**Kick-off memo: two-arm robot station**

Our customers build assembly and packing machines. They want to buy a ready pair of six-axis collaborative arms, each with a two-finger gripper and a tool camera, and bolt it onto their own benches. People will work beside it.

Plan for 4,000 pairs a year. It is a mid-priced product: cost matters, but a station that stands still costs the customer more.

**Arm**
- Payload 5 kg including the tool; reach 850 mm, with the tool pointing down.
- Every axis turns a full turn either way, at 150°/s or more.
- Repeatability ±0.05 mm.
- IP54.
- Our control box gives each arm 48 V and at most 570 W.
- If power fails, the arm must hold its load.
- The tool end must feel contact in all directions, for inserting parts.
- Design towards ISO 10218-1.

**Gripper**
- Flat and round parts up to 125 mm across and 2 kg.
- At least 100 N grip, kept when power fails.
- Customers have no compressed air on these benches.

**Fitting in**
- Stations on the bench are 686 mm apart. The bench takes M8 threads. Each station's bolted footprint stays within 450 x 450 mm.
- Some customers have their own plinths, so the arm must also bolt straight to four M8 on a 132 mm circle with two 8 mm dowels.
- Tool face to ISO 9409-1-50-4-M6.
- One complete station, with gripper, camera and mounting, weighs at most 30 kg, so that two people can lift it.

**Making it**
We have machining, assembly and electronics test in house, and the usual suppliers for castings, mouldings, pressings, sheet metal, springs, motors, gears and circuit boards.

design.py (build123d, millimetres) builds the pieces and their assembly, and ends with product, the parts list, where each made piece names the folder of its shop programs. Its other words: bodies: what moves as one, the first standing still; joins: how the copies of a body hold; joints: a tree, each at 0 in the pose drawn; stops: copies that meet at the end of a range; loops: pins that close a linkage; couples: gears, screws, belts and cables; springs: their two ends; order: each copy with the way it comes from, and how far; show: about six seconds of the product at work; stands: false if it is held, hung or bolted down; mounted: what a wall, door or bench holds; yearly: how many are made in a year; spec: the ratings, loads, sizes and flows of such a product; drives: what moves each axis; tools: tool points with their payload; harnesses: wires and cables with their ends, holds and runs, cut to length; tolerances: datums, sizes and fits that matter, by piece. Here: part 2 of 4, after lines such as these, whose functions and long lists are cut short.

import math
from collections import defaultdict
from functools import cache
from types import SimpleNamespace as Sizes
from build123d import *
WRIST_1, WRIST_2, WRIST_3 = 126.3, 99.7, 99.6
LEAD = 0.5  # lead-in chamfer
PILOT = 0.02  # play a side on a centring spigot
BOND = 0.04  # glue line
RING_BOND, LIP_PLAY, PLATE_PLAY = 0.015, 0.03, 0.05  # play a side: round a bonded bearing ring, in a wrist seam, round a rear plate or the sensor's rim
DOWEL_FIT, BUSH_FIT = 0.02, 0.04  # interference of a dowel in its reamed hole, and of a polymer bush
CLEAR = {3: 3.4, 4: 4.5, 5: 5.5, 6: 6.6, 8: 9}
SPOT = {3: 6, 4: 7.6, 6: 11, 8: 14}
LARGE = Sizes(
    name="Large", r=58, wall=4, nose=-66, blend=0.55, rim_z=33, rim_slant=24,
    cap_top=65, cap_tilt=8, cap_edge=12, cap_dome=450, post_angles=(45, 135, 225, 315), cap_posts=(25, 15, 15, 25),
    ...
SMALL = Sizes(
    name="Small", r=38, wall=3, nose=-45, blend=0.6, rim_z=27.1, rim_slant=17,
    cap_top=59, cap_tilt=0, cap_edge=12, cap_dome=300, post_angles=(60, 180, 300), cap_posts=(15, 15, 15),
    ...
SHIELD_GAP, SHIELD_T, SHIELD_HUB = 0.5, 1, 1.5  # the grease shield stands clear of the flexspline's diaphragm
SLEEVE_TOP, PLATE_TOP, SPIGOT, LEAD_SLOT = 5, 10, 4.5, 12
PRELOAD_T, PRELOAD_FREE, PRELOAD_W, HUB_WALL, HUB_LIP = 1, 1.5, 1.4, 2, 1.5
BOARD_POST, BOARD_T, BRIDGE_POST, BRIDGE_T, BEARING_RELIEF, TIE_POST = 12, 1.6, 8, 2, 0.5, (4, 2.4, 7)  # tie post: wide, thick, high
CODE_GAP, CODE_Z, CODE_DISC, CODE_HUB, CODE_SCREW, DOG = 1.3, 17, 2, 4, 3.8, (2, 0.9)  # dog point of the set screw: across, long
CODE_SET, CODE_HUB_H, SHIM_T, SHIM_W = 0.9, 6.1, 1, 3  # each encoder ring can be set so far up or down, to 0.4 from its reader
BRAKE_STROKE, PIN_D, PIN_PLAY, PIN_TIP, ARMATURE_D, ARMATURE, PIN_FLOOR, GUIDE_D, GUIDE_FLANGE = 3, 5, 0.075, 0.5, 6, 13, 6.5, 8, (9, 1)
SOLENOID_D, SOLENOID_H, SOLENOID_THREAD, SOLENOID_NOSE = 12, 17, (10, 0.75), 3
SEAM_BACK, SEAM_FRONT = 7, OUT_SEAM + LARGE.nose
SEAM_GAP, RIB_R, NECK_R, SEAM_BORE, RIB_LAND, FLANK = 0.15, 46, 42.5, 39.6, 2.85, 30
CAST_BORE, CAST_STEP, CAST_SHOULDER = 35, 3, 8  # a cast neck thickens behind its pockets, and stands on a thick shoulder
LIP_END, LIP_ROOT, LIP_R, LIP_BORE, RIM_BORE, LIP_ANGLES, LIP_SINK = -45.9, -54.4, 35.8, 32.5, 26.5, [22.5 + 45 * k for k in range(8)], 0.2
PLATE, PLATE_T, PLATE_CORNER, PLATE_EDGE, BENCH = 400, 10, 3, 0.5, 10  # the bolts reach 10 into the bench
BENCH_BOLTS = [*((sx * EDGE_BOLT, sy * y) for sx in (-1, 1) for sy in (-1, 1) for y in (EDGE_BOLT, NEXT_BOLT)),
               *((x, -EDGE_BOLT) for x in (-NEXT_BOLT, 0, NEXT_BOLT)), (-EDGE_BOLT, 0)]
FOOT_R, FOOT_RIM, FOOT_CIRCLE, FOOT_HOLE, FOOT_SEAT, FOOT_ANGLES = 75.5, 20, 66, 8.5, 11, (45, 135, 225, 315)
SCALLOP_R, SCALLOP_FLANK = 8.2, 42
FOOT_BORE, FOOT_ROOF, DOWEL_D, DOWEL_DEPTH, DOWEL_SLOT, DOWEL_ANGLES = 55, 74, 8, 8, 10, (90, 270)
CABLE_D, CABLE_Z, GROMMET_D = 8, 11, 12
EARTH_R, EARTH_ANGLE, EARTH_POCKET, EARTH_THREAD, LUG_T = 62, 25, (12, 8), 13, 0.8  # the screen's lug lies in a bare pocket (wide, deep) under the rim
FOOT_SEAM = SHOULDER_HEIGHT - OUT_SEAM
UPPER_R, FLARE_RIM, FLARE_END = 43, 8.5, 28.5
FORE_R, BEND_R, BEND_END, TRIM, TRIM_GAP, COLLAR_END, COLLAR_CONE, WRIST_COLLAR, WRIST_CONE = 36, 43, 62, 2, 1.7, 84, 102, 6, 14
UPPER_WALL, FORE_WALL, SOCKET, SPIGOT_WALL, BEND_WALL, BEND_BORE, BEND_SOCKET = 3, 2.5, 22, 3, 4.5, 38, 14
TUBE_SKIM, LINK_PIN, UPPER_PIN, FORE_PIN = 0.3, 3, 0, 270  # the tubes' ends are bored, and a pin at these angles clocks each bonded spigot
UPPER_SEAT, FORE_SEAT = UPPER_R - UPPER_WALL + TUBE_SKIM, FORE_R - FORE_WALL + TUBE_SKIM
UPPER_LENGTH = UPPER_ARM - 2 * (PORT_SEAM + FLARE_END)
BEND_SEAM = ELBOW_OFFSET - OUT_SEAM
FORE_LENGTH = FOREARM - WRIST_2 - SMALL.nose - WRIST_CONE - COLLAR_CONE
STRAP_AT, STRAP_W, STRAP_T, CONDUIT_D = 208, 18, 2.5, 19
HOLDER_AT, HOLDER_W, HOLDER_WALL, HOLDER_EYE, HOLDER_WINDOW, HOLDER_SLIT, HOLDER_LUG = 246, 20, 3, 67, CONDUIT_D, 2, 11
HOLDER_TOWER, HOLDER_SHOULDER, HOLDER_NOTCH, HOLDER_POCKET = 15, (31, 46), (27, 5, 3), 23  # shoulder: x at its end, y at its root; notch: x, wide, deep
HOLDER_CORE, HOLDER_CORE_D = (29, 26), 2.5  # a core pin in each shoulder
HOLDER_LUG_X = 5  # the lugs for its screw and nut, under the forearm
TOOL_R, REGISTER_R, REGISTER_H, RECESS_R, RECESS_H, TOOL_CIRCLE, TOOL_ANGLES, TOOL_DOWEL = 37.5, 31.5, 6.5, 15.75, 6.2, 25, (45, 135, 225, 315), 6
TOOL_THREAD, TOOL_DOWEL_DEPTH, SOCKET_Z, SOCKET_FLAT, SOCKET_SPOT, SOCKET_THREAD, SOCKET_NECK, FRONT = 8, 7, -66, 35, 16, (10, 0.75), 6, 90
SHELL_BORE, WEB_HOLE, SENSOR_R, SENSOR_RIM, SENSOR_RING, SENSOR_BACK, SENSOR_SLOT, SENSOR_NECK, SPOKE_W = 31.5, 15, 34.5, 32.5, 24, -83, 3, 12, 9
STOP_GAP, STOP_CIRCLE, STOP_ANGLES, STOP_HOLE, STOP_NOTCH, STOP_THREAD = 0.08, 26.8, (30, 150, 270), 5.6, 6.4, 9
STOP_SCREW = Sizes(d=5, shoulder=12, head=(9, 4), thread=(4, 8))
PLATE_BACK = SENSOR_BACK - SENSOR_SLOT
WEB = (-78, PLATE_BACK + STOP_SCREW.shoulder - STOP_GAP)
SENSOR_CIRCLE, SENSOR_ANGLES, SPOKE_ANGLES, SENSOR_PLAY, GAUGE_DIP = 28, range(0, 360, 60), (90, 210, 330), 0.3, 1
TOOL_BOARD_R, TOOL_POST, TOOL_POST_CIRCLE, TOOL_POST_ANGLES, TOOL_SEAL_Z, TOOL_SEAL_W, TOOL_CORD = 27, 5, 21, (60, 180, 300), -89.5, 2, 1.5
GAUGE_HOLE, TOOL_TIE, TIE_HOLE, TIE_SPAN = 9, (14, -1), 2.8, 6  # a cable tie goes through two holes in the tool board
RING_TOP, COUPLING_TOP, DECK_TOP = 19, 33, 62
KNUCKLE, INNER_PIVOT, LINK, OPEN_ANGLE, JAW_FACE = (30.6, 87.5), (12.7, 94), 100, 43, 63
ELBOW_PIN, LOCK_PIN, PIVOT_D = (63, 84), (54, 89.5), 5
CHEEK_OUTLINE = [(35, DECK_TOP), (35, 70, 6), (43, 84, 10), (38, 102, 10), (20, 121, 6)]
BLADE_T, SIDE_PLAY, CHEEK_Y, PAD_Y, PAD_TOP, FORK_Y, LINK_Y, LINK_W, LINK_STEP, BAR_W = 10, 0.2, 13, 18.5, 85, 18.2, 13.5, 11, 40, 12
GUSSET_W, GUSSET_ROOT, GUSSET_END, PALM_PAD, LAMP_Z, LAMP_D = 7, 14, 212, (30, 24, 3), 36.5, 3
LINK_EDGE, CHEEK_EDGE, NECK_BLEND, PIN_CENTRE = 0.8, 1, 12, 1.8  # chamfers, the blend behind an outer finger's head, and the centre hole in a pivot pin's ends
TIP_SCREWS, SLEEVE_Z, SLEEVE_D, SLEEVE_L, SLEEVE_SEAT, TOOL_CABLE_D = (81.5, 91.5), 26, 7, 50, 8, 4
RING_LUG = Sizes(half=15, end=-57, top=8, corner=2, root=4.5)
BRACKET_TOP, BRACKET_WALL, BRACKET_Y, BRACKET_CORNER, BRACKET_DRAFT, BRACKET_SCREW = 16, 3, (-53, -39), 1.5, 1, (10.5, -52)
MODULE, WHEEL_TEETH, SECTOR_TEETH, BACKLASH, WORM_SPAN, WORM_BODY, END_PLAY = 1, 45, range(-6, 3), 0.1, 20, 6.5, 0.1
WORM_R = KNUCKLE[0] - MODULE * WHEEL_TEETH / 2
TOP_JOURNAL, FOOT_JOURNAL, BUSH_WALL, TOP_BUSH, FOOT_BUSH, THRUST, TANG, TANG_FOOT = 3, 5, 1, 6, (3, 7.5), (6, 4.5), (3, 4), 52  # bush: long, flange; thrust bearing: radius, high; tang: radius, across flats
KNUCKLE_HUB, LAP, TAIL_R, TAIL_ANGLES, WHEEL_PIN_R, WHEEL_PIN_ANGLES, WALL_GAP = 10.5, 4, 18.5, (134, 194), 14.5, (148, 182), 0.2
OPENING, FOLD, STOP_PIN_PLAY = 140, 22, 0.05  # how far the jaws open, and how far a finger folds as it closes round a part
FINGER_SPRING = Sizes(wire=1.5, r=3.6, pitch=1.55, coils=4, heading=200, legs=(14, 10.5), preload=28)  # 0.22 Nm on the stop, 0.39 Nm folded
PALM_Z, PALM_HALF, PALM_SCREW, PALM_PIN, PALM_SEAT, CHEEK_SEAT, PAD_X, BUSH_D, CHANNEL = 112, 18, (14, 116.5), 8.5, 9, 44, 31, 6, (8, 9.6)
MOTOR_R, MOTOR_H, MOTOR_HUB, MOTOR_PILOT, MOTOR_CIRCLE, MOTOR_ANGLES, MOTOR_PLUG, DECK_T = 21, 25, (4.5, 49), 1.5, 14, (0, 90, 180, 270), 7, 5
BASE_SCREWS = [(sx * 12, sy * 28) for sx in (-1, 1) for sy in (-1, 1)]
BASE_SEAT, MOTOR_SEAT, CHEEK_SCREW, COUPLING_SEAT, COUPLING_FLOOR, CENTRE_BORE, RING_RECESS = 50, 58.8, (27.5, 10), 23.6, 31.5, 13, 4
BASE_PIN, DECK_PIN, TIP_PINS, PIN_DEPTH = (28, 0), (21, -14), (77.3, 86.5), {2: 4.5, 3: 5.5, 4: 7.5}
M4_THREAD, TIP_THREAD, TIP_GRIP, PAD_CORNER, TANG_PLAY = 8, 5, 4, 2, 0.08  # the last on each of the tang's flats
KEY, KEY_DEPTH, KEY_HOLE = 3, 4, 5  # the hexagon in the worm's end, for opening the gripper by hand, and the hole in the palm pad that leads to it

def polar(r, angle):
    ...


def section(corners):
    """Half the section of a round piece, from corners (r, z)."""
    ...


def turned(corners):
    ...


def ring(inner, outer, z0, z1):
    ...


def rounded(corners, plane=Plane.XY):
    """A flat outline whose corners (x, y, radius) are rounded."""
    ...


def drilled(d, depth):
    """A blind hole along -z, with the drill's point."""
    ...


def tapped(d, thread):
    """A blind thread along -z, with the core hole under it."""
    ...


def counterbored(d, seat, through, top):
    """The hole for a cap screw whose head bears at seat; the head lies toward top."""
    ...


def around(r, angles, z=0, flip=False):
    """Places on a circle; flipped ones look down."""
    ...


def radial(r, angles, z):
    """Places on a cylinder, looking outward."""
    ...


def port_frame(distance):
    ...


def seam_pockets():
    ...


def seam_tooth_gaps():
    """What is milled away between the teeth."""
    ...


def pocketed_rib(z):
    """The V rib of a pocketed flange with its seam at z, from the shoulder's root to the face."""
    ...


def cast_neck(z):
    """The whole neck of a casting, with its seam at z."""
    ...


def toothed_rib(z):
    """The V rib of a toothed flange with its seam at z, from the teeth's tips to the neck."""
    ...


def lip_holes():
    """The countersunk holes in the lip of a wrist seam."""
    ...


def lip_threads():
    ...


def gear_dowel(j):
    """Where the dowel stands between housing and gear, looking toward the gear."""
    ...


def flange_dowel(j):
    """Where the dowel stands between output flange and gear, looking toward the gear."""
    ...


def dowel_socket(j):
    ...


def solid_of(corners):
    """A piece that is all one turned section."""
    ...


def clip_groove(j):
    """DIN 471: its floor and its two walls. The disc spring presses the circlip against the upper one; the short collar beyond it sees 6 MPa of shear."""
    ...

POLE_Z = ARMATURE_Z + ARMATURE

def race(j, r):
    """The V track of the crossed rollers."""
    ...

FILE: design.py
def flexspline(j):
    tip, top = j.teeth_r - 0.1, j.gear_seat - j.brim
    inner = tip - 2.5 * j.flex_wall
    with BuildPart() as part:
        revolve(section([(inner, j.flex_end), (tip, j.flex_end), (tip, j.cam[1]), (inner + j.flex_wall, j.cam[1] + 1), (inner + j.flex_wall, j.gear_seat - j.flex_wall - 0.3),
                         (j.ring_r + 1, j.gear_seat - j.flex_wall - 0.3), (j.ring_r + 1, top), (j.gear_r, top), (j.gear_r, j.gear_seat, LEAD), (inner, j.gear_seat)]), Axis.Z)
        with Locations(around(j.gear_circle, j.gear_angles)):
            Hole(CLEAR[j.gear_screw[0]] / 2, 100)
        add(gear_dowel(j) * dowel_socket(j), mode=Mode.SUBTRACT)
    return part.part


def out_thread(j):
    return j.out_screw[1] + j.out_seat - j.ring_face + 1


def gear_output_ring(j):
    top = j.gear_seat - j.brim - 0.5
    with BuildPart() as part:
        revolve(section([(j.teeth_r, j.ring_face), (j.ring_r, j.ring_face, LEAD), *race(j, j.ring_r), (j.ring_r, top), (j.teeth_r, top)]), Axis.Z)
        with Locations(around(j.out_circle, j.out_angles, j.ring_face)):
            add(ring(0, j.out_screw[0] / 2, 0, out_thread(j)), mode=Mode.SUBTRACT)
        add(flange_dowel(j) * dowel_socket(j), mode=Mode.SUBTRACT)
    return part.part


def wave_generator(j):
    r, (low, high) = j.teeth_r - 0.15 - 2.5 * j.flex_wall, j.cam
    with BuildPart() as part:
        revolve(section([(j.cam_seat, low), (r, low, 0.3), (r, high, 0.3), (0.76 * r, high), (0.76 * r, high - 1), (j.cam_seat + 3, high - 1), (j.cam_seat + 3, j.cam_stop),
                         (j.cam_seat, j.cam_stop, 0.4)]), Axis.Z)
        with BuildSketch(Plane.XY.offset(high - 1)):  # the oval cam inside its flexible bearing
            Ellipse(0.74 * r, 0.7 * r)
            Circle(j.cam_seat + 1, mode=Mode.SUBTRACT)
        extrude(amount=1)
    return part.part


def seal_ring(r, z, wide, high):
    """Its back lies at z, and its lip, which runs on radius r, looks toward the grease."""
    return solid_of([(r + wide, z), (r + wide, z + high), (r + 0.7 * wide, z + high), (r + 0.7 * wide, z + 0.3 * high), (r + 0.35 * wide, z + 0.3 * high),
                     (r + 0.3 * wide, z + 0.8 * high), (r, z + 0.7 * high), (r + 0.15 * wide, z)])


def lip_seal(j):
    return seal_ring(j.ring_r, j.gear_face, *j.seal)


def shaft_seal(j):
    shaft, outer, high = j.shaft_seal
    return seal_ring(shaft, j.gear_seat + SHIELD_GAP, outer - shaft, -high)


def stator(j):
    (low, high), coil, back = j.stack, j.air_gap + 1.5, j.rear_bore - 1
    return solid_of([(j.air_gap, low), (coil, low), (coil, low - j.winding, 1), (back, low - j.winding, 1), (back, low), (j.stator_r, low, 0.3), (j.stator_r, high, 0.4),
                     (back, high), (back, high + j.winding, 1), (coil, high + j.winding, 1), (coil, high), (j.air_gap, high)])


def rotor(j):
    (low, high), r = j.stack, j.air_gap - 0.5
    with BuildPart() as part:
        revolve(section([(j.rotor_seat, low, 0.4), (r, low), (r, high), (j.rotor_seat, high)]), Axis.Z)
        with PolarLocations(r, 16):  # gaps between the sixteen magnets
            Box(3, 1, 100, mode=Mode.SUBTRACT)
    return part.part


def bearing_ring(sizes, outside):
    _, bore, split_at, outer, width = sizes
    track = [(split_at, 0), (split_at, width / 2 - 1), (split_at - 0.6, width / 2), (split_at, width / 2 + 1), (split_at, width)]
    return solid_of([*track, (outer, width, 0.3), (outer, 0, 0.3)] if outside else [*track, (bore, width, 0.3), (bore, 0, 0.3)])


def washer(inner, outer, thick):
    return solid_of([(inner, 0), (outer, 0), (outer, thick), (inner, thick)])


def disc_spring(j):
    """Drawn at its free height. Fitted, it presses with 505 N or 153 N."""
    (thick, free, _), inner, outer = j.disc, j.star_seat + 0.05, j.star_seat + 3.8
    return solid_of([(outer, -free / 2), (outer, thick - free / 2), (inner, free / 2), (inner, free / 2 - thick)])


def wave_spring(j):
    """One turn of flat wire with a gap, drawn at its free height."""
    (thick, waves), r = j.wave, j.bearing[3] - 0.1 - PRELOAD_W / 2
    places = [Rot(0, 0, 45 / waves * k) * Pos(r, 0, (PRELOAD_FREE - thick) / 2 * math.sin(math.pi * k / 4)) * Rot(90, 0, 0) for k in range(8 * waves)]
    with BuildPart() as part:
        loft([place * Face.make_rect(PRELOAD_W, thick) for place in places])
    return part.part


def output_encoder_ring(j):
    """A magnet disc on a hub that slides on the guide tube. It is let down on a feeler of 0.4 over its reader, and clamped there."""
    bore = j.tube_bearing[1]
    hub = bore + CODE_HUB
    with BuildPart() as part:
        revolve(section([(bore, 0, 0.2), (j.code_r, 0), (j.code_r, CODE_DISC), (hub, CODE_DISC), (hub, CODE_HUB_H), (bore, CODE_HUB_H)]), Axis.Z)
        add(radial(0, [0], CODE_SCREW)[0] * ring(0, 1.5, 0, hub + 1), mode=Mode.SUBTRACT)
    return part.part


def circlip(j):
    (thick, _, wide), floor = j.clip, clip_groove(j)[0]
    with BuildPart() as part:
        add(ring(floor, floor + wide, 0, thick))
        with Locations((j.star_seat, 0, 0)):
            Box(8, 2, 4, mode=Mode.SUBTRACT)
    return part.part


def make_brake_solenoid():
    bore, nose, top = ARMATURE_D / 2 + PIN_PLAY, PLATE_TOP - SOLENOID_NOSE, PLATE_TOP + SOLENOID_H
    return solid_of([(bore, nose), (SOLENOID_THREAD[0] / 2, nose, 0.4), (SOLENOID_THREAD[0] / 2, PLATE_TOP), (SOLENOID_D / 2, PLATE_TOP), (SOLENOID_D / 2, top, LEAD),
                     (0, top), (0, POLE_Z), (bore, POLE_Z)])


# ================================================================ Base
def make_base_plate():
    with BuildPart() as part:
        with BuildSketch():
            RectangleRounded(PLATE, PLATE, PLATE_CORNER)
            with Locations(BENCH_BOLTS):
                Circle(CLEAR[8] / 2, mode=Mode.SUBTRACT)
            with Locations([polar(FOOT_CIRCLE, a) for a in FOOT_ANGLES]):  # M8
                Circle(4, mode=Mode.SUBTRACT)
            with Locations([polar(FOOT_CIRCLE, a) for a in DOWEL_ANGLES]):
                Circle((DOWEL_D - DOWEL_FIT) / 2, mode=Mode.SUBTRACT)
        extrude(amount=PLATE_T)
        chamfer(part.faces().sort_by(Axis.Z)[-1].outer_wire().edges(), PLATE_EDGE)
    return part.part


def foot_profile():
    return [(FOOT_BORE, 0, LEAD), (FOOT_R, 0, LEAD), (FOOT_R, FOOT_RIM), (LARGE.r, FOOT_SEAM - SEAM_BACK), *pocketed_rib(FOOT_SEAM),
            (SEAM_BORE, FOOT_SEAM - SEAM_GAP), (SEAM_BORE, FOOT_ROOF + 3), (FOOT_BORE - 2, FOOT_ROOF)]


def scallop():
    """The plan of the V notch over a foot bolt."""
    tip, far = FOOT_CIRCLE - SCALLOP_R / math.sin(math.radians(SCALLOP_FLANK)) + 1, FOOT_R + 15
    half = (far - tip) * math.tan(math.radians(SCALLOP_FLANK))
    return rounded([(tip, 0, SCALLOP_R), (far, -half), (far, half)])


def dowel_slot():
    with BuildSketch() as sketch:
        with Locations(polar(FOOT_CIRCLE, DOWEL_ANGLES[1])):
            SlotOverall(DOWEL_SLOT, DOWEL_D + PILOT, rotation=DOWEL_ANGLES[1])
    return sketch.sketch.face()


def earth_pocket():
    with BuildSketch() as sketch:
        with PolarLocations(EARTH_R - 6, 1, EARTH_ANGLE):
            SlotCenterToCenter(12, EARTH_POCKET[0])
    return sketch.sketch.face()


EARTH_SEAT = around(EARTH_R, [EARTH_ANGLE], EARTH_POCKET[1], True)[0]


def make_foot():
    """Mounting face: four holes of 8.5 on a circle of 132, a dowel hole of 8 and a dowel slot of 8 x 10."""
    with BuildPart() as part:
        revolve(section(foot_profile()), Axis.Z)
        add(Pos(0, 0, FOOT_SEAM) * seam_pockets(), mode=Mode.SUBTRACT)
        extrude([Rot(0, 0, a) * Pos(0, 0, FOOT_RIM) * scallop() for a in FOOT_ANGLES], amount=FOOT_SEAM, mode=Mode.SUBTRACT)
        with Locations(around(FOOT_CIRCLE, FOOT_ANGLES, FOOT_RIM)):
            CounterBoreHole(FOOT_HOLE / 2, SPOT[8] / 2, FOOT_RIM - FOOT_SEAT, FOOT_RIM + 1)
        with Locations(around(FOOT_CIRCLE, DOWEL_ANGLES[:1], flip=True)):
            add(drilled(DOWEL_D + PILOT, DOWEL_DEPTH), mode=Mode.SUBTRACT)
        extrude(dowel_slot(), amount=DOWEL_DEPTH, dir=(0, 0, 1), mode=Mode.SUBTRACT)
        extrude(earth_pocket(), amount=EARTH_POCKET[1], dir=(0, 0, 1), mode=Mode.SUBTRACT)
        add(EARTH_SEAT * tapped(4, EARTH_THREAD), mode=Mode.SUBTRACT)
        add(radial(FOOT_R, [0], CABLE_Z)[0] * ring(0, GROMMET_D / 2, FOOT_BORE - FOOT_R - 3, 1), mode=Mode.SUBTRACT)
    return part.part


# ================================================================ Tubes and elbow
def tube_profile(r, wall, length):
    seat, deep = r - wall + TUBE_SKIM, SOCKET + 1
    return [(r - wall, deep + TUBE_SKIM), (seat, deep), (seat, 0, LEAD), (r, 0, 0.2), (r, length, 0.2), (seat, length, LEAD), (seat, length - deep), (r - wall, length - deep - TUBE_SKIM)]


def link_pin(r, z, angle=FORE_PIN):
    """The place of a clocking pin, looking outward from radius r."""
    return radial(r, [angle], z)[0]


def pin_seat(place, tight=False):
    """The pin is tight in the outer piece and slides into the spigot."""
    return place * ring(0, (LINK_PIN + (-DOWEL_FIT if tight else PILOT)) / 2, -9, 2)


def tube_pins(r, length, angle):
    return [link_pin(r, z, angle) for z in (SOCKET / 2, length - SOCKET / 2)]


def link_tube(r, wall, length, angle):
    with BuildPart() as part:
        revolve(section(tube_profile(r, wall, length)), Axis.Z)
        add([pin_seat(place, True) for place in tube_pins(r, length, angle)], mode=Mode.SUBTRACT)
    return part.part


def make_upper_tube():
    return link_tube(UPPER_R, UPPER_WALL, UPPER_LENGTH, UPPER_PIN)


def make_forearm_tube():
    return link_tube(FORE_R, FORE_WALL, FORE_LENGTH, FORE_PIN)


def tube_flange_profile():
    seat, end = UPPER_SEAT - 2 * BOND, FLARE_END + SOCKET
    return [*toothed_rib(0), (NECK_R, SEAM_FRONT), (LARGE.r, SEAM_FRONT, 0.3), (LARGE.r, FLARE_RIM), (UPPER_R + 3.5, FLARE_END - 8), (UPPER_R + 1, FLARE_END - 4), (UPPER_R, FLARE_END),
            (seat, FLARE_END), (seat, end, 1), (seat - SPIGOT_WALL, end, LEAD), (seat - SPIGOT_WALL, FLARE_END - 4), (SEAM_BORE, FLARE_END - 8)]


def make_tube_flange():
    with BuildPart() as part:
        revolve(section(tube_flange_profile()), Axis.Z)
        add(seam_tooth_gaps(), mode=Mode.SUBTRACT)
        add(pin_seat(link_pin(UPPER_R, FLARE_END + SOCKET / 2, UPPER_PIN)), mode=Mode.SUBTRACT)
    return part.part


def bend_body(wall):
    """The elbow's quarter turn, from the joint's flange to the forearm; with a wall, its inside."""
    top, wires = BEND_SEAM - SEAM_BACK, []
    for k in range(5):
        c, s = polar(1, 90 * k / 4)
        inner = Vector(BEND_END - (BEND_END - LARGE.r) * c, 0, top - (top - BEND_R) * s)
        outer = Vector(BEND_END - (BEND_END + LARGE.r) * c, 0, top - (top + BEND_R) * s)
        middle, r, across = (inner + outer) / 2, (outer - inner).length / 2 - wall, (outer - inner).normalized()
        wires.append(Wire([Edge.make_three_point_arc(middle - across * r * side, middle + Vector(0, r * side, 0), middle + across * r * side) for side in (1, -1)]))
    return Solid.make_loft(wires)


BEND_PIN = BEND_END - BEND_SOCKET / 2


def make_elbow_bend():
    with BuildPart() as part:
        add(bend_body(0))
        add(bend_room(), mode=Mode.SUBTRACT)
        revolve(section(cast_neck(BEND_SEAM)), Axis.Z)
        add(Pos(0, 0, BEND_SEAM) * seam_pockets(), mode=Mode.SUBTRACT)
        add(port_frame(0) * turned([(0, BEND_END), (BEND_BORE + LEAD, BEND_END), (BEND_BORE, BEND_END - LEAD), (BEND_BORE, BEND_END - BEND_SOCKET - 1), (0, BEND_END - BEND_SOCKET - 1)]), mode=Mode.SUBTRACT)
        add(pin_seat(port_frame(0) * link_pin(BEND_R, BEND_PIN), True), mode=Mode.SUBTRACT)
    return part.part


def bend_room():
    """The inside as cast, which a sand core forms"""
    top = BEND_SEAM - SEAM_BACK
    with BuildPart() as room:
        add(bend_body(BEND_WALL))
        with Locations((BEND_END - BEND_SOCKET - 2, 0, top - CAST_SHOULDER)):
            Box(150, 150, 150, align=(Align.MAX, Align.CENTER, Align.MAX), mode=Mode.INTERSECT)
        add(ring(0, CAST_BORE - 1.5, top - CAST_SHOULDER - 2, BEND_SEAM + 20))
        add(port_frame(0) * ring(0, BEND_BORE - 2, BEND_END - BEND_SOCKET - 6, BEND_END + 20))
    return room.part


def elbow_collar_profile():
    seat, start, face = FORE_SEAT - 2 * BOND, BEND_END - BEND_SOCKET, BEND_END + TRIM_GAP
    return [(BEND_BORE - SPIGOT_WALL, start, LEAD), (BEND_BORE - 2 * BOND, start, 1), (BEND_BORE - 2 * BOND, BEND_END), (BEND_R - TRIM, BEND_END), (BEND_R - TRIM, face), (BEND_R, face, 0.3),
            (BEND_R, COLLAR_END), (FORE_R, COLLAR_CONE), (seat, COLLAR_CONE), (seat, COLLAR_CONE + SOCKET, 1), (seat - SPIGOT_WALL, COLLAR_CONE + SOCKET, LEAD),
            (seat - SPIGOT_WALL, COLLAR_CONE - 3), (BEND_BORE - SPIGOT_WALL, COLLAR_END)]


def make_elbow_collar():
    with BuildPart() as part:
        revolve(section(elbow_collar_profile()), Axis.Z)
        add([pin_seat(link_pin(BEND_BORE, BEND_PIN)), pin_seat(link_pin(FORE_R, COLLAR_CONE + SOCKET / 2))], mode=Mode.SUBTRACT)
    return part.part


def wrist_collar_profile():
    seat, end = FORE_SEAT - 2 * BOND, SMALL.nose + WRIST_CONE
    return [(RIM_BORE, LIP_ROOT, LEAD), (LIP_BORE - LIP_PLAY, LIP_ROOT, LEAD), (LIP_BORE - LIP_PLAY, SMALL.nose), (SMALL.r, SMALL.nose, 0.3), (SMALL.r, SMALL.nose + WRIST_COLLAR), (FORE_R, end),
            (seat, end), (seat, end + SOCKET, 1), (seat - SPIGOT_WALL, end + SOCKET, LEAD), (seat - SPIGOT_WALL, SMALL.nose + 3), (RIM_BORE, SMALL.nose)]


def make_wrist_collar():
    with BuildPart() as part:
        revolve(section(wrist_collar_profile()), Axis.Z)
        add(lip_threads(), mode=Mode.SUBTRACT)
        add(pin_seat(link_pin(FORE_R, SMALL.nose + WRIST_CONE + SOCKET / 2)), mode=Mode.SUBTRACT)
    return part.part


HOLDER_SCREW_Y = -FORE_R - HOLDER_WALL - HOLDER_LUG / 2


def holder_pocket():
    """It cores the tower's foot out to a web"""
    inner, root, r = HOLDER_TOWER - HOLDER_WALL, HOLDER_SHOULDER[1], HOLDER_WALL / 2
    right = [holder_shoulder(HOLDER_POCKET, 3 * HOLDER_WALL), holder_shoulder(HOLDER_POCKET, HOLDER_WALL - 0.5), (inner, root - 0.5, r), (inner, HOLDER_EYE - HOLDER_WINDOW / 2 - HOLDER_WALL)]
    with BuildPart() as pocket:
        with BuildSketch(Plane.XY.offset(r)):
            add(mirrored(right))
            Circle(FORE_R + HOLDER_WALL - 0.5, mode=Mode.SUBTRACT)
            offset(amount=-r - 0.2)
            offset(amount=r + 0.2)
        extrude(amount=HOLDER_W / 2, taper=-1)
        fillet(pocket.faces().sort_by(Axis.Z)[0].edges(), r)
    return pocket.part


def holder_shoulder(x, sunk=0):
    """A point on the shoulder, which falls at 45 degrees, or so far under it."""
    return x - sunk / math.sqrt(2), HOLDER_SHOULDER[1] + HOLDER_TOWER - x - sunk / math.sqrt(2)


def mirrored(right):
    """An outline from the corners of its right half."""
    return rounded(right + [(-x, *rest) for x, *rest in reversed(right)])


def holder_moulding():
    """A slit collar for the forearm, with notched shoulders and a tower for the conduit; drafted both ways from its middle."""
    eye, flat, half, inner, r = HOLDER_WINDOW / 2, FORE_R + HOLDER_WALL, HOLDER_W / 2, HOLDER_TOWER - HOLDER_WALL, HOLDER_WALL / 2
    (notch, wide, deep), shoulder = HOLDER_NOTCH, holder_shoulder
    notches = [Pos(side * shoulder(notch)[0], shoulder(notch)[1]) * Rot(0, 0, -45 * side) * mirrored([(wide / 2, -deep, r), (wide / 2, deep)]) for side in (-1, 1)]
    outline = [(HOLDER_LUG_X, -flat - HOLDER_LUG), (HOLDER_LUG_X, -flat, r), *(polar(flat / math.cos(math.radians(15)), a) for a in range(-75, 30, 30)), shoulder(HOLDER_SHOULDER[0]),
               (*shoulder(HOLDER_TOWER), r), (HOLDER_TOWER, HOLDER_EYE + eye), (inner, HOLDER_EYE + eye + HOLDER_WALL)]
    with BuildPart() as part:
        extrude(mirrored(outline), amount=half, taper=1)
        for window in (mirrored([(inner, HOLDER_EYE - eye, r), (inner, HOLDER_EYE + eye, r)]), Pos(0, -flat - 5) * Face.make_rect(HOLDER_SLIT, 24), Face(Wire.make_circle(FORE_R)), *notches,
                       *(Pos(side * HOLDER_CORE[0], HOLDER_CORE[1]) * Face(Wire.make_circle(HOLDER_CORE_D / 2)) for side in (-1, 1))):
            extrude(window, amount=half, taper=-1, mode=Mode.SUBTRACT)
        add(holder_pocket(), mode=Mode.SUBTRACT)
        mirror(about=Plane.XY)
    return part.part


def make_conduit_holder():
    with BuildPart() as part:
        add(holder_moulding())
        add(Pos(0, HOLDER_SCREW_Y, 0) * Rot(0, 90, 0) * ring(0, CLEAR[4] / 2, -HOLDER_LUG_X - 1, HOLDER_LUG_X + 1), mode=Mode.SUBTRACT)
    return part.part


STRAP_EYE = UPPER_R + STRAP_T + CONDUIT_D / 2 + 0.5


def make_strap():
    with BuildPart() as part:
        with BuildSketch():
            Circle(UPPER_R + STRAP_T)
            with Locations((0, STRAP_EYE)):
                Circle(CONDUIT_D / 2 + 0.5 + STRAP_T)
                Circle(CONDUIT_D / 2, mode=Mode.SUBTRACT)
            Circle(UPPER_R, mode=Mode.SUBTRACT)
        extrude(amount=STRAP_W / 2, both=True)
    return part.part


# ================================================================ Tool flange
SHELL_END = REGISTER_H - WRIST_3


def tool_shell_profile():
    return [(LIP_BORE, LIP_ROOT), (LIP_BORE, LIP_END, LEAD), (LIP_R, LIP_END, 0.3), (LIP_R, LIP_ROOT), (TOOL_R, LIP_ROOT, 0.3), (TOOL_R, SHELL_END, 1.2), (SENSOR_R, SHELL_END, 0.8),
            (SENSOR_R, PLATE_BACK + STOP_GAP), (SENSOR_RIM, PLATE_BACK + STOP_GAP, 0.3), (SENSOR_RIM, WEB[0]), (WEB_HOLE, WEB[0]), (WEB_HOLE, WEB[1]), (SHELL_BORE, WEB[1]), (SHELL_BORE, LIP_ROOT)]

def make_tool_shell():
    with BuildPart() as part:
        revolve(section(tool_shell_profile()), Axis.Z)
        add(lip_holes(), mode=Mode.SUBTRACT)
        for r, angles, d in ((SENSOR_CIRCLE, SENSOR_ANGLES, CLEAR[3]), (TOOL_POST_CIRCLE, TOOL_POST_ANGLES, 3), (STOP_CIRCLE, STOP_ANGLES, STOP_HOLE)):
            with Locations(around(r, angles)):
                add(ring(0, d / 2, WEB[0] - 1, WEB[1] + 1), mode=Mode.SUBTRACT)
        with Locations(radial(SOCKET_FLAT, [FRONT], SOCKET_Z)):
            Box(SOCKET_SPOT, TOOL_R, 3, align=(Align.CENTER, Align.CENTER, Align.MIN), mode=Mode.SUBTRACT)
            add(Rot(0, 0, 45) * ring(0, SOCKET_THREAD[0] / 2, -8, 0), mode=Mode.SUBTRACT)
    return part.part


def sensor_profile():
    floor, r, rim = RECESS_H - WRIST_3, SENSOR_R - SENSOR_PLAY, SENSOR_RIM - PLATE_PLAY
    return [(0, floor), (RECESS_R, floor), (RECESS_R, -WRIST_3, LEAD), (REGISTER_R - PILOT, -WRIST_3, LEAD), (REGISTER_R - PILOT, SHELL_END), (r, SHELL_END, 0.3),
            (r, PLATE_BACK + 1), (rim, PLATE_BACK + 1), (rim, WEB[0], LEAD), (0, WEB[0])]


def spoke_windows():
    """Each has a notch, through which a stop screw passes the rim."""
    with BuildSketch() as sketch:
        Circle(SENSOR_RING)
        Circle(SENSOR_NECK + 0.5, mode=Mode.SUBTRACT)
        with PolarLocations(SENSOR_RING / 2 + 2, len(SPOKE_ANGLES), SPOKE_ANGLES[0]):
            Rectangle(SENSOR_RING, SPOKE_W, mode=Mode.SUBTRACT)
        fillet(sketch.vertices(), 3.5)
        with PolarLocations(STOP_CIRCLE - 2, len(STOP_ANGLES), STOP_ANGLES[0]):
            SlotCenterToCenter(4, STOP_NOTCH)
    return sketch.sketch.faces()


def make_sensing_flange():
    """The tool face, carried on three spokes. Each has one gauge bridge for its bending along the axis and one for its bending across: together the three forces and three moments.
    Its range is 10 Nm. The stops close at 14 Nm, and in a crash of 150 Nm hold the spokes' roots to 470 MPa, under their yield of 503."""
    middle = PLATE_BACK + SENSOR_SLOT / 2
    with BuildPart() as part:
        revolve(section(sensor_profile()), Axis.Z)
        with BuildSketch(Plane.XZ):  # the slot behind the spokes, with a full radius at its root, and the seal's groove
            with Locations((SENSOR_NECK + SENSOR_R / 2, middle)):
                SlotOverall(SENSOR_R, SENSOR_SLOT)
            with Locations((SENSOR_R, TOOL_SEAL_Z)):
                Rectangle(1.6 * TOOL_CORD, TOOL_SEAL_W)
        revolve(axis=Axis.Z, mode=Mode.SUBTRACT)
        add(ring(0, SENSOR_RING + 0.5, WEB[0] - GAUGE_DIP, WEB[0]), mode=Mode.SUBTRACT)
        extrude([Pos(0, 0, middle) * window for window in spoke_windows()], amount=10, dir=(0, 0, 1), mode=Mode.SUBTRACT)
        with Locations(around(SENSOR_CIRCLE, SENSOR_ANGLES)):
            add(ring(0, 1.5, SENSOR_BACK - 1, WEB[1]), mode=Mode.SUBTRACT)
        with Locations(around(STOP_CIRCLE, STOP_ANGLES, PLATE_BACK)):
            add(tapped(4, STOP_THREAD), mode=Mode.SUBTRACT)
        with Locations(around(TOOL_CIRCLE, TOOL_ANGLES, -WRIST_3, flip=True)):
            add(tapped(6, TOOL_THREAD), mode=Mode.SUBTRACT)
        with Locations(around(TOOL_CIRCLE, [FRONT], -WRIST_3, flip=True)):
            add(drilled(TOOL_DOWEL, TOOL_DOWEL_DEPTH), mode=Mode.SUBTRACT)
    return part.part


def make_stop_screw():
    """Its shoulder bears on z = 0."""
    s, (head, high), (d, length) = STOP_SCREW, STOP_SCREW.head, STOP_SCREW.thread
    return headed_screw([(0, -length), (d / 2, -length, 0.5), (d / 2, 0), (s.d / 2, 0), (s.d / 2, s.shoulder), (head / 2, s.shoulder), (head / 2, s.shoulder + high, 0.4),
                         (0, s.shoulder + high)], s.shoulder + high, 2.5)


def make_gauge_foil():
    with BuildPart() as part:
        with BuildSketch():
            Circle(SENSOR_NECK - 3)
            with PolarLocations(SENSOR_RING / 2, len(SPOKE_ANGLES), SPOKE_ANGLES[0]):
                Rectangle(SENSOR_RING - 2, SPOKE_W - 1)
        extrude(amount=0.3)
    return part.part


def tool_board_face():
    with BuildSketch() as sketch:
        Circle(TOOL_BOARD_R)
        Circle(GAUGE_HOLE / 2, mode=Mode.SUBTRACT)
        with Locations(TOOL_TIE), GridLocations(TIE_SPAN, 0, 2, 1):
            Circle(TIE_HOLE / 2, mode=Mode.SUBTRACT)
    return sketch.sketch.face()


def make_tool_board():
    with BuildPart() as part:
        extrude(tool_board_face(), amount=BOARD_T)
        with Locations(around(TOOL_POST_CIRCLE, TOOL_POST_ANGLES)):
            Hole(1.6)
    return part.part


def make_tool_socket():
    """An M8 panel socket under its dust cap."""
    r = SOCKET_THREAD[0] / 2
    return solid_of([(0, -SOCKET_NECK), (r, -SOCKET_NECK, 0.4), (r, 0), (6.5, 0), (6.5, 1.5), (5.5, 1.5), (5.5, 4.5, 0.8), (0, 4.5)])


# ================================================================ Gripper: its links are drawn in x and z, as they stand open
def swung(point, length=LINK):
    return point[0] + length * math.sin(math.radians(OPEN_ANGLE)), point[1] + length * math.cos(math.radians(OPEN_ANGLE))


OUTER_PIN, INNER_PIN = swung(KNUCKLE), swung(INNER_PIVOT)
SLOT_Y = BLADE_T / 2 + SIDE_PLAY
RUNNING, PIN_SEAT = PIVOT_D + 0.03, PIVOT_D - DOWEL_FIT
FORK_LEG = round(FORK_Y - CHEEK_Y - SIDE_PLAY)


def swing(opening):
    """How far the links turn toward each other, from where they are drawn, to this opening."""
    return OPEN_ANGLE - math.degrees(math.asin(math.sin(math.radians(OPEN_ANGLE)) + (opening / 2 - JAW_FACE) / LINK))


def about(centre, r, angle):
    return tuple(c + d for c, d in zip(centre, polar(r, angle)))


def pin_socket(d):
    """A blind hole along -z that slides over a dowel."""
    return drilled(d + PILOT, PIN_DEPTH[d])


def pin_grip(d):
    """A blind hole along -z in which a dowel is tight."""
    return drilled(d - DOWEL_FIT, PIN_DEPTH[d])


def side_plane(y):
    """Looks toward -y, with x and z as its axes."""
    return Plane.XZ.offset(-y)


def pin_hole(point, d):
    return Pos(point[0], 0, point[1]) * Rot(90, 0, 0) * ring(0, d / 2, -30, 30)


def camera_ring_profile():
    return [(CENTRE_BORE, 1 - RECESS_H, LEAD), (RECESS_R - PILOT, 1 - RECESS_H, LEAD), (RECESS_R - PILOT, 0), (TOOL_R, 0, LEAD), (TOOL_R, RING_TOP, LEAD),
            (RECESS_R, RING_TOP, LEAD), (RECESS_R, RING_TOP - RING_RECESS), (CENTRE_BORE, RING_TOP - RING_RECESS)]


def ring_outline():
    """The camera ring's plan, with the lug for the bracket."""
    with BuildSketch(Plane.XY.offset(RING_LUG.top)) as sketch:
        Circle(TOOL_R)
        Rectangle(2 * RING_LUG.half, -RING_LUG.end, align=(Align.CENTER, Align.MAX))
        fillet(sketch.vertices().group_by(Axis.Y)[1], RING_LUG.root)
        fillet(sketch.vertices().group_by(Axis.Y)[0], RING_LUG.corner)
    return sketch.sketch.face()


def bracket_screws():
    return [(side * BRACKET_SCREW[0], BRACKET_SCREW[1]) for side in (-1, 1)]


def make_camera_ring():
    with BuildPart() as part:
        extrude(ring_outline(), amount=BRACKET_TOP - RING_LUG.top)
        add(ring(0, CENTRE_BORE, 0, RING_TOP), mode=Mode.SUBTRACT)
        add(ring(0, RECESS_R, RING_TOP - RING_RECESS, RING_TOP), mode=Mode.SUBTRACT)
        revolve(section(camera_ring_profile()), Axis.Z)
        with Locations(around(TOOL_CIRCLE, TOOL_ANGLES, RING_TOP)):
            Hole(CLEAR[6] / 2, 30)
        with Locations(around(TOOL_CIRCLE, [-FRONT], RING_TOP)):  # one long dowel clocks the ring on the tool face, and the coupling on the ring
            Hole((TOOL_DOWEL - DOWEL_FIT) / 2, 30)
        with Locations([(x, y, BRACKET_TOP) for x, y in bracket_screws()]):
            Hole(CLEAR[3] / 2, 30)
    return part.part


def coupling_profile():
    return [(CENTRE_BORE, RING_TOP - 3, LEAD), (RECESS_R - PILOT, RING_TOP - 3, LEAD), (RECESS_R - PILOT, RING_TOP), (TOOL_R, RING_TOP, LEAD), (TOOL_R, COUPLING_TOP, LEAD),
            (TOOL_R - 3, COUPLING_TOP, 0.3), (TOOL_R - 3, COUPLING_FLOOR), (CENTRE_BORE, COUPLING_FLOOR, LEAD)]


def make_coupling():
    with BuildPart() as part:
        revolve(section(coupling_profile()), Axis.Z)
        with Locations(around(TOOL_CIRCLE, TOOL_ANGLES)):
            add(counterbored(6, COUPLING_SEAT, RING_TOP - 1, COUPLING_TOP), mode=Mode.SUBTRACT)
        with Locations([(x, y, COUPLING_FLOOR) for x, y in BASE_SCREWS]):
            add(tapped(4, M4_THREAD), mode=Mode.SUBTRACT)
        add(radial(0, [180], SLEEVE_Z)[0] * ring(0, SLEEVE_D / 2, 0, TOOL_R + 1), mode=Mode.SUBTRACT)
        add([around(TOOL_CIRCLE, [-FRONT], RING_TOP, True)[0] * drilled(TOOL_DOWEL + PILOT, TOOL_DOWEL_DEPTH), Pos(*BASE_PIN, COUPLING_FLOOR) * pin_grip(4)], mode=Mode.SUBTRACT)
    return part.part


def gripper_base_profile():
    floor, deck, bore = COUPLING_FLOOR, DECK_TOP - DECK_T, FOOT_JOURNAL + BUSH_WALL
    return [(MOTOR_R + 1, floor, LEAD), (TOOL_R - 3 - PILOT, floor, LEAD), (TOOL_R - 3 - PILOT, COUPLING_TOP + 0.1), (TOOL_R, COUPLING_TOP + 0.1, LEAD), (TOOL_R, DECK_TOP, 1),
            (bore, DECK_TOP, 0.3), (bore, deck, 0.3), (MOTOR_R + 1, deck)]


def cheek_screws():
    return [(sx * CHEEK_SCREW[0], sy * CHEEK_SCREW[1]) for sx in (-1, 1) for sy in (-1, 1)]


def deck_pins():
    return [(side * DECK_PIN[0], side * DECK_PIN[1]) for side in (1, -1)]


def make_gripper_base():
    with BuildPart() as part:
        revolve(section(gripper_base_profile()), Axis.Z)
        with Locations(BASE_SCREWS):
            add(counterbored(4, BASE_SEAT, RING_TOP, DECK_TOP + 1), mode=Mode.SUBTRACT)
        with Locations(cheek_screws()):
            add(counterbored(4, CHEEK_SEAT, DECK_TOP + 1, RING_TOP), mode=Mode.SUBTRACT)
        with Locations(around(MOTOR_CIRCLE, MOTOR_ANGLES)):
            add(counterbored(3, MOTOR_SEAT, DECK_TOP - DECK_T - 1, DECK_TOP + 1), mode=Mode.SUBTRACT)
        add([Pos(*BASE_PIN, COUPLING_FLOOR) * Rot(180, 0, 0) * pin_socket(4), *(Pos(x, y, DECK_TOP) * pin_grip(3) for x, y in deck_pins())], mode=Mode.SUBTRACT)
        add(radial(0, [-FRONT], LAMP_Z)[0] * ring(0, LAMP_D / 2, 0, TOOL_R + 1), mode=Mode.SUBTRACT)
    return part.part


def cheek_outline():
    return rounded(CHEEK_OUTLINE + [(-x, *rest) for x, *rest in reversed(CHEEK_OUTLINE)])


def cheek_pad():
    return rounded([(-PAD_X, DECK_TOP), (PAD_X, DECK_TOP), (PAD_X, PAD_TOP, 8), (-PAD_X, PAD_TOP, 8)])


def worm_channel():
    half = CHANNEL[0]
    return rounded([(-half, DECK_TOP - 8), (half, DECK_TOP - 8), (half, PALM_Z, 2.2), (-half, PALM_Z, 2.2)])


def lever_outline():
    return hull([(KNUCKLE, 7), (ELBOW_PIN, 5.5), (LOCK_PIN, 5)])


def lever_edge(side, turn, gap):
    """Two points on the line of the lever's lower (-1) or upper (1) edge, when it has turned so far."""
    far, r = (LOCK_PIN, 5) if side > 0 else (ELBOW_PIN, 5.5)
    out = math.degrees(math.atan2(far[1] - KNUCKLE[1], far[0] - KNUCKLE[0]) + side * math.acos((7 - r) / math.dist(KNUCKLE, far))) + turn
    start = about(KNUCKLE, 7 + gap, out)
    return [start, about(start, 25, out - side * 90)]


def gear_walls():
    """They shut the grease in, under and over each knuckle's hub. The lower ones stop the fingers at their full opening."""
    reach, step = MODULE * (WHEEL_TEETH / 2 + 2), 360 / WHEEL_TEETH
    low, high = 180 + (SECTOR_TEETH[-1] + 1) * step + swing(0), 180 + (SECTOR_TEETH[0] - 1.5) * step + swing(OPENING)
    (x, z), top = about(KNUCKLE, reach, low), about(KNUCKLE, reach, high)
    with BuildSketch() as sketch:
        add(rounded([(x, DECK_TOP - 1), (60, DECK_TOP - 1), *lever_edge(-1, swing(OPENING), 0)[::-1], about(KNUCKLE, 5, low), (x, z)]))
        add(rounded([(PALM_HALF + 0.1, 130), (PALM_HALF + 0.1, PALM_Z), top, about(KNUCKLE, 5, high), *lever_edge(1, swing(0), 1), (60, 130)]))
        with Locations(KNUCKLE):
            Circle(KNUCKLE_HUB + WALL_GAP, mode=Mode.SUBTRACT)
        add(cheek_outline(), mode=Mode.INTERSECT)
        mirror(about=Plane.YZ)
    return [face if face.normal_at().Z > 0 else -face for face in sketch.sketch.faces()]


def make_cheek():
    """The front one; the back one is the same piece turned round."""
    with BuildPart() as part:
        for outline, back, front in ((cheek_outline(), SLOT_Y, CHEEK_Y), (cheek_pad(), CHEEK_Y, PAD_Y)):
            extrude(side_plane(-back) * outline, amount=front - back)
            chamfer(part.faces().sort_by(Axis.Y)[0].edges().sort_by(Axis.Z)[1:], CHEEK_EDGE)
        extrude([side_plane(0) * wall for wall in gear_walls()], amount=SLOT_Y)
        extrude(side_plane(0) * worm_channel(), amount=CHANNEL[1], mode=Mode.SUBTRACT)
        for side in (-1, 1):
            add([pin_hole((side * x, z), PIN_SEAT) for x, z in (KNUCKLE, INNER_PIVOT)], mode=Mode.SUBTRACT)
            add(Pos(side * PALM_SCREW[0], 0, PALM_SCREW[1]) * Rot(90, 0, 0) * counterbored(3, PALM_SEAT, 0, PAD_Y), mode=Mode.SUBTRACT)
            add(Pos(side * PALM_PIN, -SLOT_Y, PALM_SCREW[1]) * Rot(-90, 0, 0) * pin_socket(3), mode=Mode.SUBTRACT)
            add(Pos(side * CHEEK_SCREW[0], -CHEEK_SCREW[1], DECK_TOP) * Rot(180, 0, 0) * tapped(4, M4_THREAD), mode=Mode.SUBTRACT)
        add(Pos(*DECK_PIN, DECK_TOP) * Rot(180, 0, 0) * pin_socket(3), mode=Mode.SUBTRACT)
    return part.part


PALM_TOP = CHEEK_OUTLINE[-1][1]


def palm_outline():
    return rounded([(-PALM_HALF, PALM_Z, 0.5), (PALM_HALF, PALM_Z, 0.5), (PALM_HALF, PALM_TOP, 0.5), (-PALM_HALF, PALM_TOP, 0.5)])


def make_palm():
    with BuildPart() as part:
        extrude(side_plane(SLOT_Y) * palm_outline(), amount=2 * SLOT_Y)
        add([pin_hole((side * x, PALM_SCREW[1]), d) for side in (-1, 1) for x, d in ((PALM_SCREW[0], 3), (PALM_PIN, 3 - DOWEL_FIT))], mode=Mode.SUBTRACT)
        add(ring(0, TOP_JOURNAL + BUSH_WALL, PALM_Z - 1, PALM_TOP + 1), mode=Mode.SUBTRACT)
    return part.part


def make_palm_pad():
    with BuildPart() as part:
        with BuildSketch():
            RectangleRounded(*PALM_PAD[:2], PAD_CORNER)
            Circle(KEY_HOLE / 2, mode=Mode.SUBTRACT)
        extrude(amount=PALM_PAD[2])
    return part.part


WORM_LEAD = math.pi * MODULE
WORM_GROOVE = WORM_LEAD / 2 + BACKLASH - 2.5 * MODULE * math.tan(math.radians(20))  # width at the root
WORM_START = KNUCKLE[1] - 4 * WORM_LEAD  # where the groove passes +x
WORM_FOOT, WORM_HEAD, TANG_TOP = DECK_TOP + BUSH_WALL + END_PLAY, PALM_Z - THRUST[1], DECK_TOP - FOOT_BUSH[0]


def worm_profile(stock=0):
    """Its shoulders bear on the foot bush and on the thrust bearing; stock is what the lathe leaves on the journals, which are ground."""
    tip, low, high = WORM_R + MODULE, KNUCKLE[1] - WORM_SPAN / 2, KNUCKLE[1] + WORM_SPAN / 2
    foot, top, end = FOOT_JOURNAL - PILOT + stock, TOP_JOURNAL - PILOT + stock, PALM_Z + TOP_BUSH
    return [(0, TANG_FOOT), (TANG[0], TANG_FOOT, LEAD), (TANG[0], TANG_TOP), (foot, TANG_TOP, 0.3 + stock), (foot, WORM_FOOT), (WORM_BODY, WORM_FOOT, 0.3), (WORM_BODY, low), (tip, low, 1),
            (tip, high, 1), (WORM_BODY, high), (WORM_BODY, WORM_HEAD, 0.3), (top, WORM_HEAD), (top, end, LEAD + stock), (0, end)]


def make_worm():
    root, deep = WORM_R - 1.25 * MODULE, 2.5 * MODULE
    mouth = WORM_GROOVE / 2 + deep * math.tan(math.radians(20))
    groove = Face(Wire.make_polygon([(root, 0, -WORM_GROOVE / 2), (root + deep, 0, -mouth), (root + deep, 0, mouth), (root, 0, WORM_GROOVE / 2)]))
    turn = Solid.sweep(groove, Wire([Edge.make_helix(WORM_LEAD, WORM_LEAD, WORM_R)]), is_frenet=True)
    with BuildPart() as part:
        revolve(Rot(0, 0, 100) * section(worm_profile()), Axis.Z)
        for k in range(8):
            add(Pos(0, 0, WORM_START + k * WORM_LEAD) * turn, mode=Mode.SUBTRACT)
        with Locations([(0, side * (TANG[1] / 2 - TANG_PLAY + 1), TANG_TOP) for side in (-1, 1)]):  # the tang's flats
            Box(2 * TANG[0], 2, 10, align=(Align.CENTER, Align.CENTER, Align.MAX), mode=Mode.SUBTRACT)
        with BuildSketch(Plane.XY.offset(PALM_Z + TOP_BUSH)):
            RegularPolygon(KEY / 2, 6, major_radius=False)
        extrude(amount=-KEY_DEPTH, mode=Mode.SUBTRACT)
    return part.part


def fan(inner, outer, start, end):
    """A piece of a ring about the origin, between two angles."""
    arc = lambda r, *angles: Edge.make_three_point_arc(*(polar(r, a) for a in angles))
    middle = (start + end) / 2
    return Face(Wire([arc(outer, start, middle, end), Edge.make_line(polar(outer, end), polar(inner, end)), arc(inner, end, middle, start), Edge.make_line(polar(inner, start), polar(outer, start))]))


WHEEL_STEP, WHEEL_R, THROAT = 360 / WHEEL_TEETH, MODULE * (WHEEL_TEETH / 2 + 1.5), WORM_R - MODULE
WHEEL_GAPS = [(k + 0.5) * WHEEL_STEP for k in range(SECTOR_TEETH[0] - 1, SECTOR_TEETH[-1] + 1)]  # from the tooth that faces the worm


def wheel_blank():
    return fan(KNUCKLE_HUB + 0.1, WHEEL_R, 180 + WHEEL_GAPS[0], 180 + WHEEL_GAPS[-1])


def thread_flank(y, side, out):
    """The worm's upper (1) or lower (-1) flank, so far out from its axis toward the wheel and y to the side: its height, and its slope in that plane."""
    r, rise, slant = math.hypot(out, y), MODULE / 2, math.tan(math.radians(20))
    return rise * math.atan2(y, out) + side * (WORM_LEAD / 4 - (r - WORM_R) * slant), -rise * y / r ** 2 - side * slant * out / r


def wheel_root(y):
    return math.sqrt((WORM_R + 1.25 * MODULE) ** 2 - y ** 2)


def wheel_flank(y, side, share):
    """The point of the wheel that this flank of the worm rolls on, in a gap that faces the worm; share runs from 0 at the root to 1 beyond the tip."""
    out = wheel_root(y) + share * (KNUCKLE[0] - WHEEL_R - wheel_root(y))
    high, slope = thread_flank(y, side, out)
    touch = (WORM_R - out) / slope
    return Vector(out - KNUCKLE[0], y, touch).rotate(Axis.Y, math.degrees((high - touch) / (KNUCKLE[0] - WORM_R)))


def tooth_gap(y):
    """The section of a gap at y."""
    upper, lower = ([wheel_flank(y, side, k / 4) for k in range(5)] for side in (1, -1))
    floor = [Vector(wheel_root(y) + 0.05 - KNUCKLE[0], y, thread_flank(y, side, wheel_root(y))[0]) for side in (-1, 1)]
    mouth = [flank[-1] - Vector(1, 0, 0) for flank in (upper, lower)]
    lines = lambda *points: [Edge.make_line(a, b) for a, b in zip(points, points[1:])]
    return Wire([Edge.make_spline(upper), *lines(upper[-1], *mouth, lower[-1]), Edge.make_spline(lower[::-1]), *lines(lower[0], *floor, upper[0])])


def wheel_pins(turn=0):
    return [polar(WHEEL_PIN_R, angle + turn) for angle in WHEEL_PIN_ANGLES]


def wheel_lap():
    return Face(Wire.make_circle(TAIL_R + 0.1))


def make_worm_wheel():
    """A bronze sector about its pivot. Its throat and teeth wrap round the worm, which bears on lines across the whole face: 330 to 440 MPa at 125 N a pad."""
    half = BLADE_T / 2
    gap = Solid.make_loft([tooth_gap((half + 0.2) * k / 3) for k in range(-3, 4)])
    with BuildPart() as part:
        extrude(side_plane(half) * wheel_blank(), amount=BLADE_T, dir=(0, -1, 0))
        Torus(KNUCKLE[0], THROAT, rotation=(90, 0, 0), mode=Mode.SUBTRACT)
        for angle in WHEEL_GAPS:
            add(Rot(0, -angle, 0) * gap, mode=Mode.SUBTRACT)
        extrude(side_plane(LAP - half) * wheel_lap(), amount=LAP, dir=(0, -1, 0), mode=Mode.SUBTRACT)
        add([pin_hole(p, 3 - DOWEL_FIT) for p in wheel_pins()], mode=Mode.SUBTRACT)
    return part.part


STOP_R, STOP_ANGLE = math.dist(ELBOW_PIN, LOCK_PIN), math.degrees(math.atan2(LOCK_PIN[1] - ELBOW_PIN[1], LOCK_PIN[0] - ELBOW_PIN[0]))


def stop_slot():
    """The outer finger's second pin rests against one end, and reaches the other when the finger has folded."""
    short = math.degrees(STOP_PIN_PLAY / STOP_R)
    with BuildSketch() as sketch:
        SlotArc(Edge.make_three_point_arc(*(about(ELBOW_PIN, STOP_R, STOP_ANGLE - a) for a in (short, FOLD / 2, FOLD - short))), PIVOT_D + 2 * STOP_PIN_PLAY)
    return sketch.sketch.face()


def knuckle_outline(turn):
    """Lever, hub, and the tail that carries the worm wheel, turned by so much."""
    with BuildSketch() as sketch:
        add([lever_outline(), hull([(ELBOW_PIN, 5.5), (about(ELBOW_PIN, STOP_R, STOP_ANGLE - FOLD), 5), (LOCK_PIN, 5)])])
        with Locations(KNUCKLE):
            Circle(KNUCKLE_HUB)
            add(fan(5, TAIL_R, *(a + turn for a in TAIL_ANGLES)))
    return sketch.sketch.face()


def spring_leg(way_out, side):
    """Where a leg of the finger spring leaves its coil, to the left (1) or right (-1) of the pin."""
    return about(ELBOW_PIN, FINGER_SPRING.r, way_out + side * 90)


def knuckle_boss():
    """Where the knuckle has its full thickness: the hub, and a nose for the spring's leg."""
    s = FINGER_SPRING
    edge = about(spring_leg(s.heading, -1), s.wire / 2, s.heading - 90)
    nose, root = about(edge, s.legs[0] - 3, s.heading), about(edge, s.legs[0] + 2, s.heading)
    with BuildSketch() as sketch:
        add(rounded([(KNUCKLE[0], 70), (root[0], 70), root, nose, (nose[0] - 3, nose[1] + 4), (nose[0] - 3, 110), (KNUCKLE[0], 110)]))
        add(lever_outline(), mode=Mode.INTERSECT)
        with Locations(KNUCKLE):
            Circle(KNUCKLE_HUB)
    return sketch.sketch.face()


def hull(circles):
    """The outline round circles (centre, radius) that are given anticlockwise."""
    tangents = []
    for (a, ra), (b, rb) in zip(circles, circles[1:] + circles[:1]):
        out = math.degrees(math.atan2(b[1] - a[1], b[0] - a[0]) - math.acos((ra - rb) / math.dist(a, b)))
        tangents.append((out, Vector(*a) + Vector(*polar(ra, out)), Vector(*b) + Vector(*polar(rb, out))))
    edges = []
    for (centre, r), (came, _, start), (goes, end, far) in zip(circles, tangents[-1:] + tangents[:-1], tangents):
        edges += [Edge.make_three_point_arc(start, Vector(*centre) + Vector(*polar(r, came + (goes - came) % 360 / 2)), end), Edge.make_line(end, far)]
    return Face(Wire(edges))


def knuckle_holes(turn):
    return [(KNUCKLE, RUNNING), (ELBOW_PIN, RUNNING), *(((KNUCKLE[0] + x, KNUCKLE[1] + z), 3 - DOWEL_FIT) for x, z in wheel_pins(turn))]


def knuckle(turn):
    with BuildPart() as part:
        extrude(side_plane(-BLADE_T / 2) * knuckle_outline(turn), amount=LAP, dir=(0, 1, 0))
        extrude(side_plane(LAP - BLADE_T / 2) * knuckle_boss(), amount=BLADE_T - LAP, dir=(0, 1, 0))
        extrude(side_plane(-BLADE_T / 2) * stop_slot(), amount=BLADE_T, dir=(0, 1, 0), mode=Mode.SUBTRACT)
        add([pin_hole(*hole) for hole in knuckle_holes(turn)], mode=Mode.SUBTRACT)
    return part.part


WHEEL_TURNS = (0, -180 / WHEEL_TEETH)


def make_first_knuckle():
    return knuckle(WHEEL_TURNS[0])


def make_second_knuckle():
    """It holds its wheel half a tooth further round, as that meets the worm from the other side."""
    return knuckle(WHEEL_TURNS[1])


# The spring's second leg lies on the stop pin
STOP_LEG = STOP_ANGLE - math.degrees(math.asin((FINGER_SPRING.r + (PIVOT_D + FINGER_SPRING.wire) / 2) / STOP_R))
SPRING_SWEEP = 360 * FINGER_SPRING.coils + (FINGER_SPRING.heading - 180 - STOP_LEG) % 360
SPRING_Y, SPRING_RISE = LAP - BLADE_T / 2 + FINGER_SPRING.wire / 2 + 0.1, FINGER_SPRING.pitch * SPRING_SWEEP / 360
SPRING_ROOM = round(SPRING_Y + SPRING_RISE + FINGER_SPRING.wire / 2 + 0.2, 1)


def finger_spring_path():
    """The tip of the first leg, both ends of the coil, and the tip of the second leg."""
    s = FINGER_SPRING
    first, last = spring_leg(s.heading, -1), spring_leg(STOP_LEG, 1)
    places = ((about(first, s.legs[0], s.heading), 0), (first, 0), (last, SPRING_RISE), (about(last, s.legs[1], STOP_LEG), SPRING_RISE))
    return [Vector(x, SPRING_Y + rise, z) for (x, z), rise in places]


def make_finger_spring():
    """Holds the outer finger on its stop, until a part between the links folds the fingertip round it."""
    s, (tip, first, last, end) = FINGER_SPRING, finger_spring_path()
    centre = Vector(ELBOW_PIN[0], SPRING_Y, ELBOW_PIN[1])
    coil = Plane(centre, first - centre, (0, 1, 0)) * Edge.make_helix(s.pitch, SPRING_RISE, s.r)
    count = round(SPRING_SWEEP / 20)
    wire = [*(tip + (first - tip) * k / 10 for k in range(10)), *(coil.position_at(k / count) for k in range(count)), *(last + (end - last) * k / 8 for k in range(9))]
    with BuildPart() as part:
        with BuildSketch(Plane(tip, z_dir=first - tip)):
            Circle(s.wire / 2)
        sweep(path=Edge.make_spline(wire, tangents=[(first - tip).normalized(), (end - last).normalized()]))
    return part.part


def outer_finger_outline():
    neck = between(ELBOW_PIN, OUTER_PIN, 20)
    with BuildSketch() as sketch:
        add(hull([(ELBOW_PIN, BAR_W / 2 + 0.5), (OUTER_PIN, BAR_W / 2)]))
        add(hull([(ELBOW_PIN, BAR_W / 2 + 1), (neck, BAR_W / 2 - 0.5), (LOCK_PIN, 5.5)]))
        fillet(sketch.vertices().sort_by_distance(neck)[0], NECK_BLEND)
    return sketch.sketch.face()


def between(a, b, distance):
    return tuple(p + (q - p) * distance / math.dist(a, b) for p, q in zip(a, b))


def along(a, b):
    """A frame at pin a whose x runs to pin b and whose y is the pins' axis."""
    return Pos(a[0], 0, a[1]) * Rot(0, -math.degrees(math.atan2(b[1] - a[1], b[0] - a[0])), 0)


def fork_plan(start, way, half):
    """A slot from start to the link's end, with round corners."""
    return rounded([(start, -half, 3.2), (start + 60 * way, -half), (start + 60 * way, half), (start, half, 3.2)])


def fork(*sizes):
    return Solid.extrude(Pos(0, 0, -30) * fork_plan(*sizes), (0, 0, 60))


FINGER_FORKS = (12, math.dist(ELBOW_PIN, OUTER_PIN) - 15)


def make_outer_finger():
    """Hinged on its knuckle; that fork is wider on one side, for the finger spring."""
    with BuildPart() as part:
        extrude(side_plane(LINK_Y) * outer_finger_outline(), amount=2 * LINK_Y, dir=(0, -1, 0))
        chamfer(part.faces().filter_by(Axis.Y).edges(), LINK_EDGE)
        for start, way, side in zip(FINGER_FORKS, (-1, 1), (SPRING_ROOM, SLOT_Y)):
            with Locations(along(ELBOW_PIN, OUTER_PIN) * Pos(start + 30 * way, (side - SLOT_Y) / 2, 0)):
                Box(60, side + SLOT_Y, 60, mode=Mode.SUBTRACT)
        add([pin_hole(p, PIN_SEAT) for p in (ELBOW_PIN, LOCK_PIN, OUTER_PIN)], mode=Mode.SUBTRACT)
    return part.part


LINK_FORKS = (LINK_STEP - 4, LINK - 21)


def inner_link_plan():
    half = [(-10, FORK_Y), (LINK_STEP, FORK_Y, 5), (LINK_STEP + 8, LINK_Y, 6), (LINK + 10, LINK_Y)]
    return rounded(half + [(x, -y, *rest) for x, y, *rest in reversed(half)])
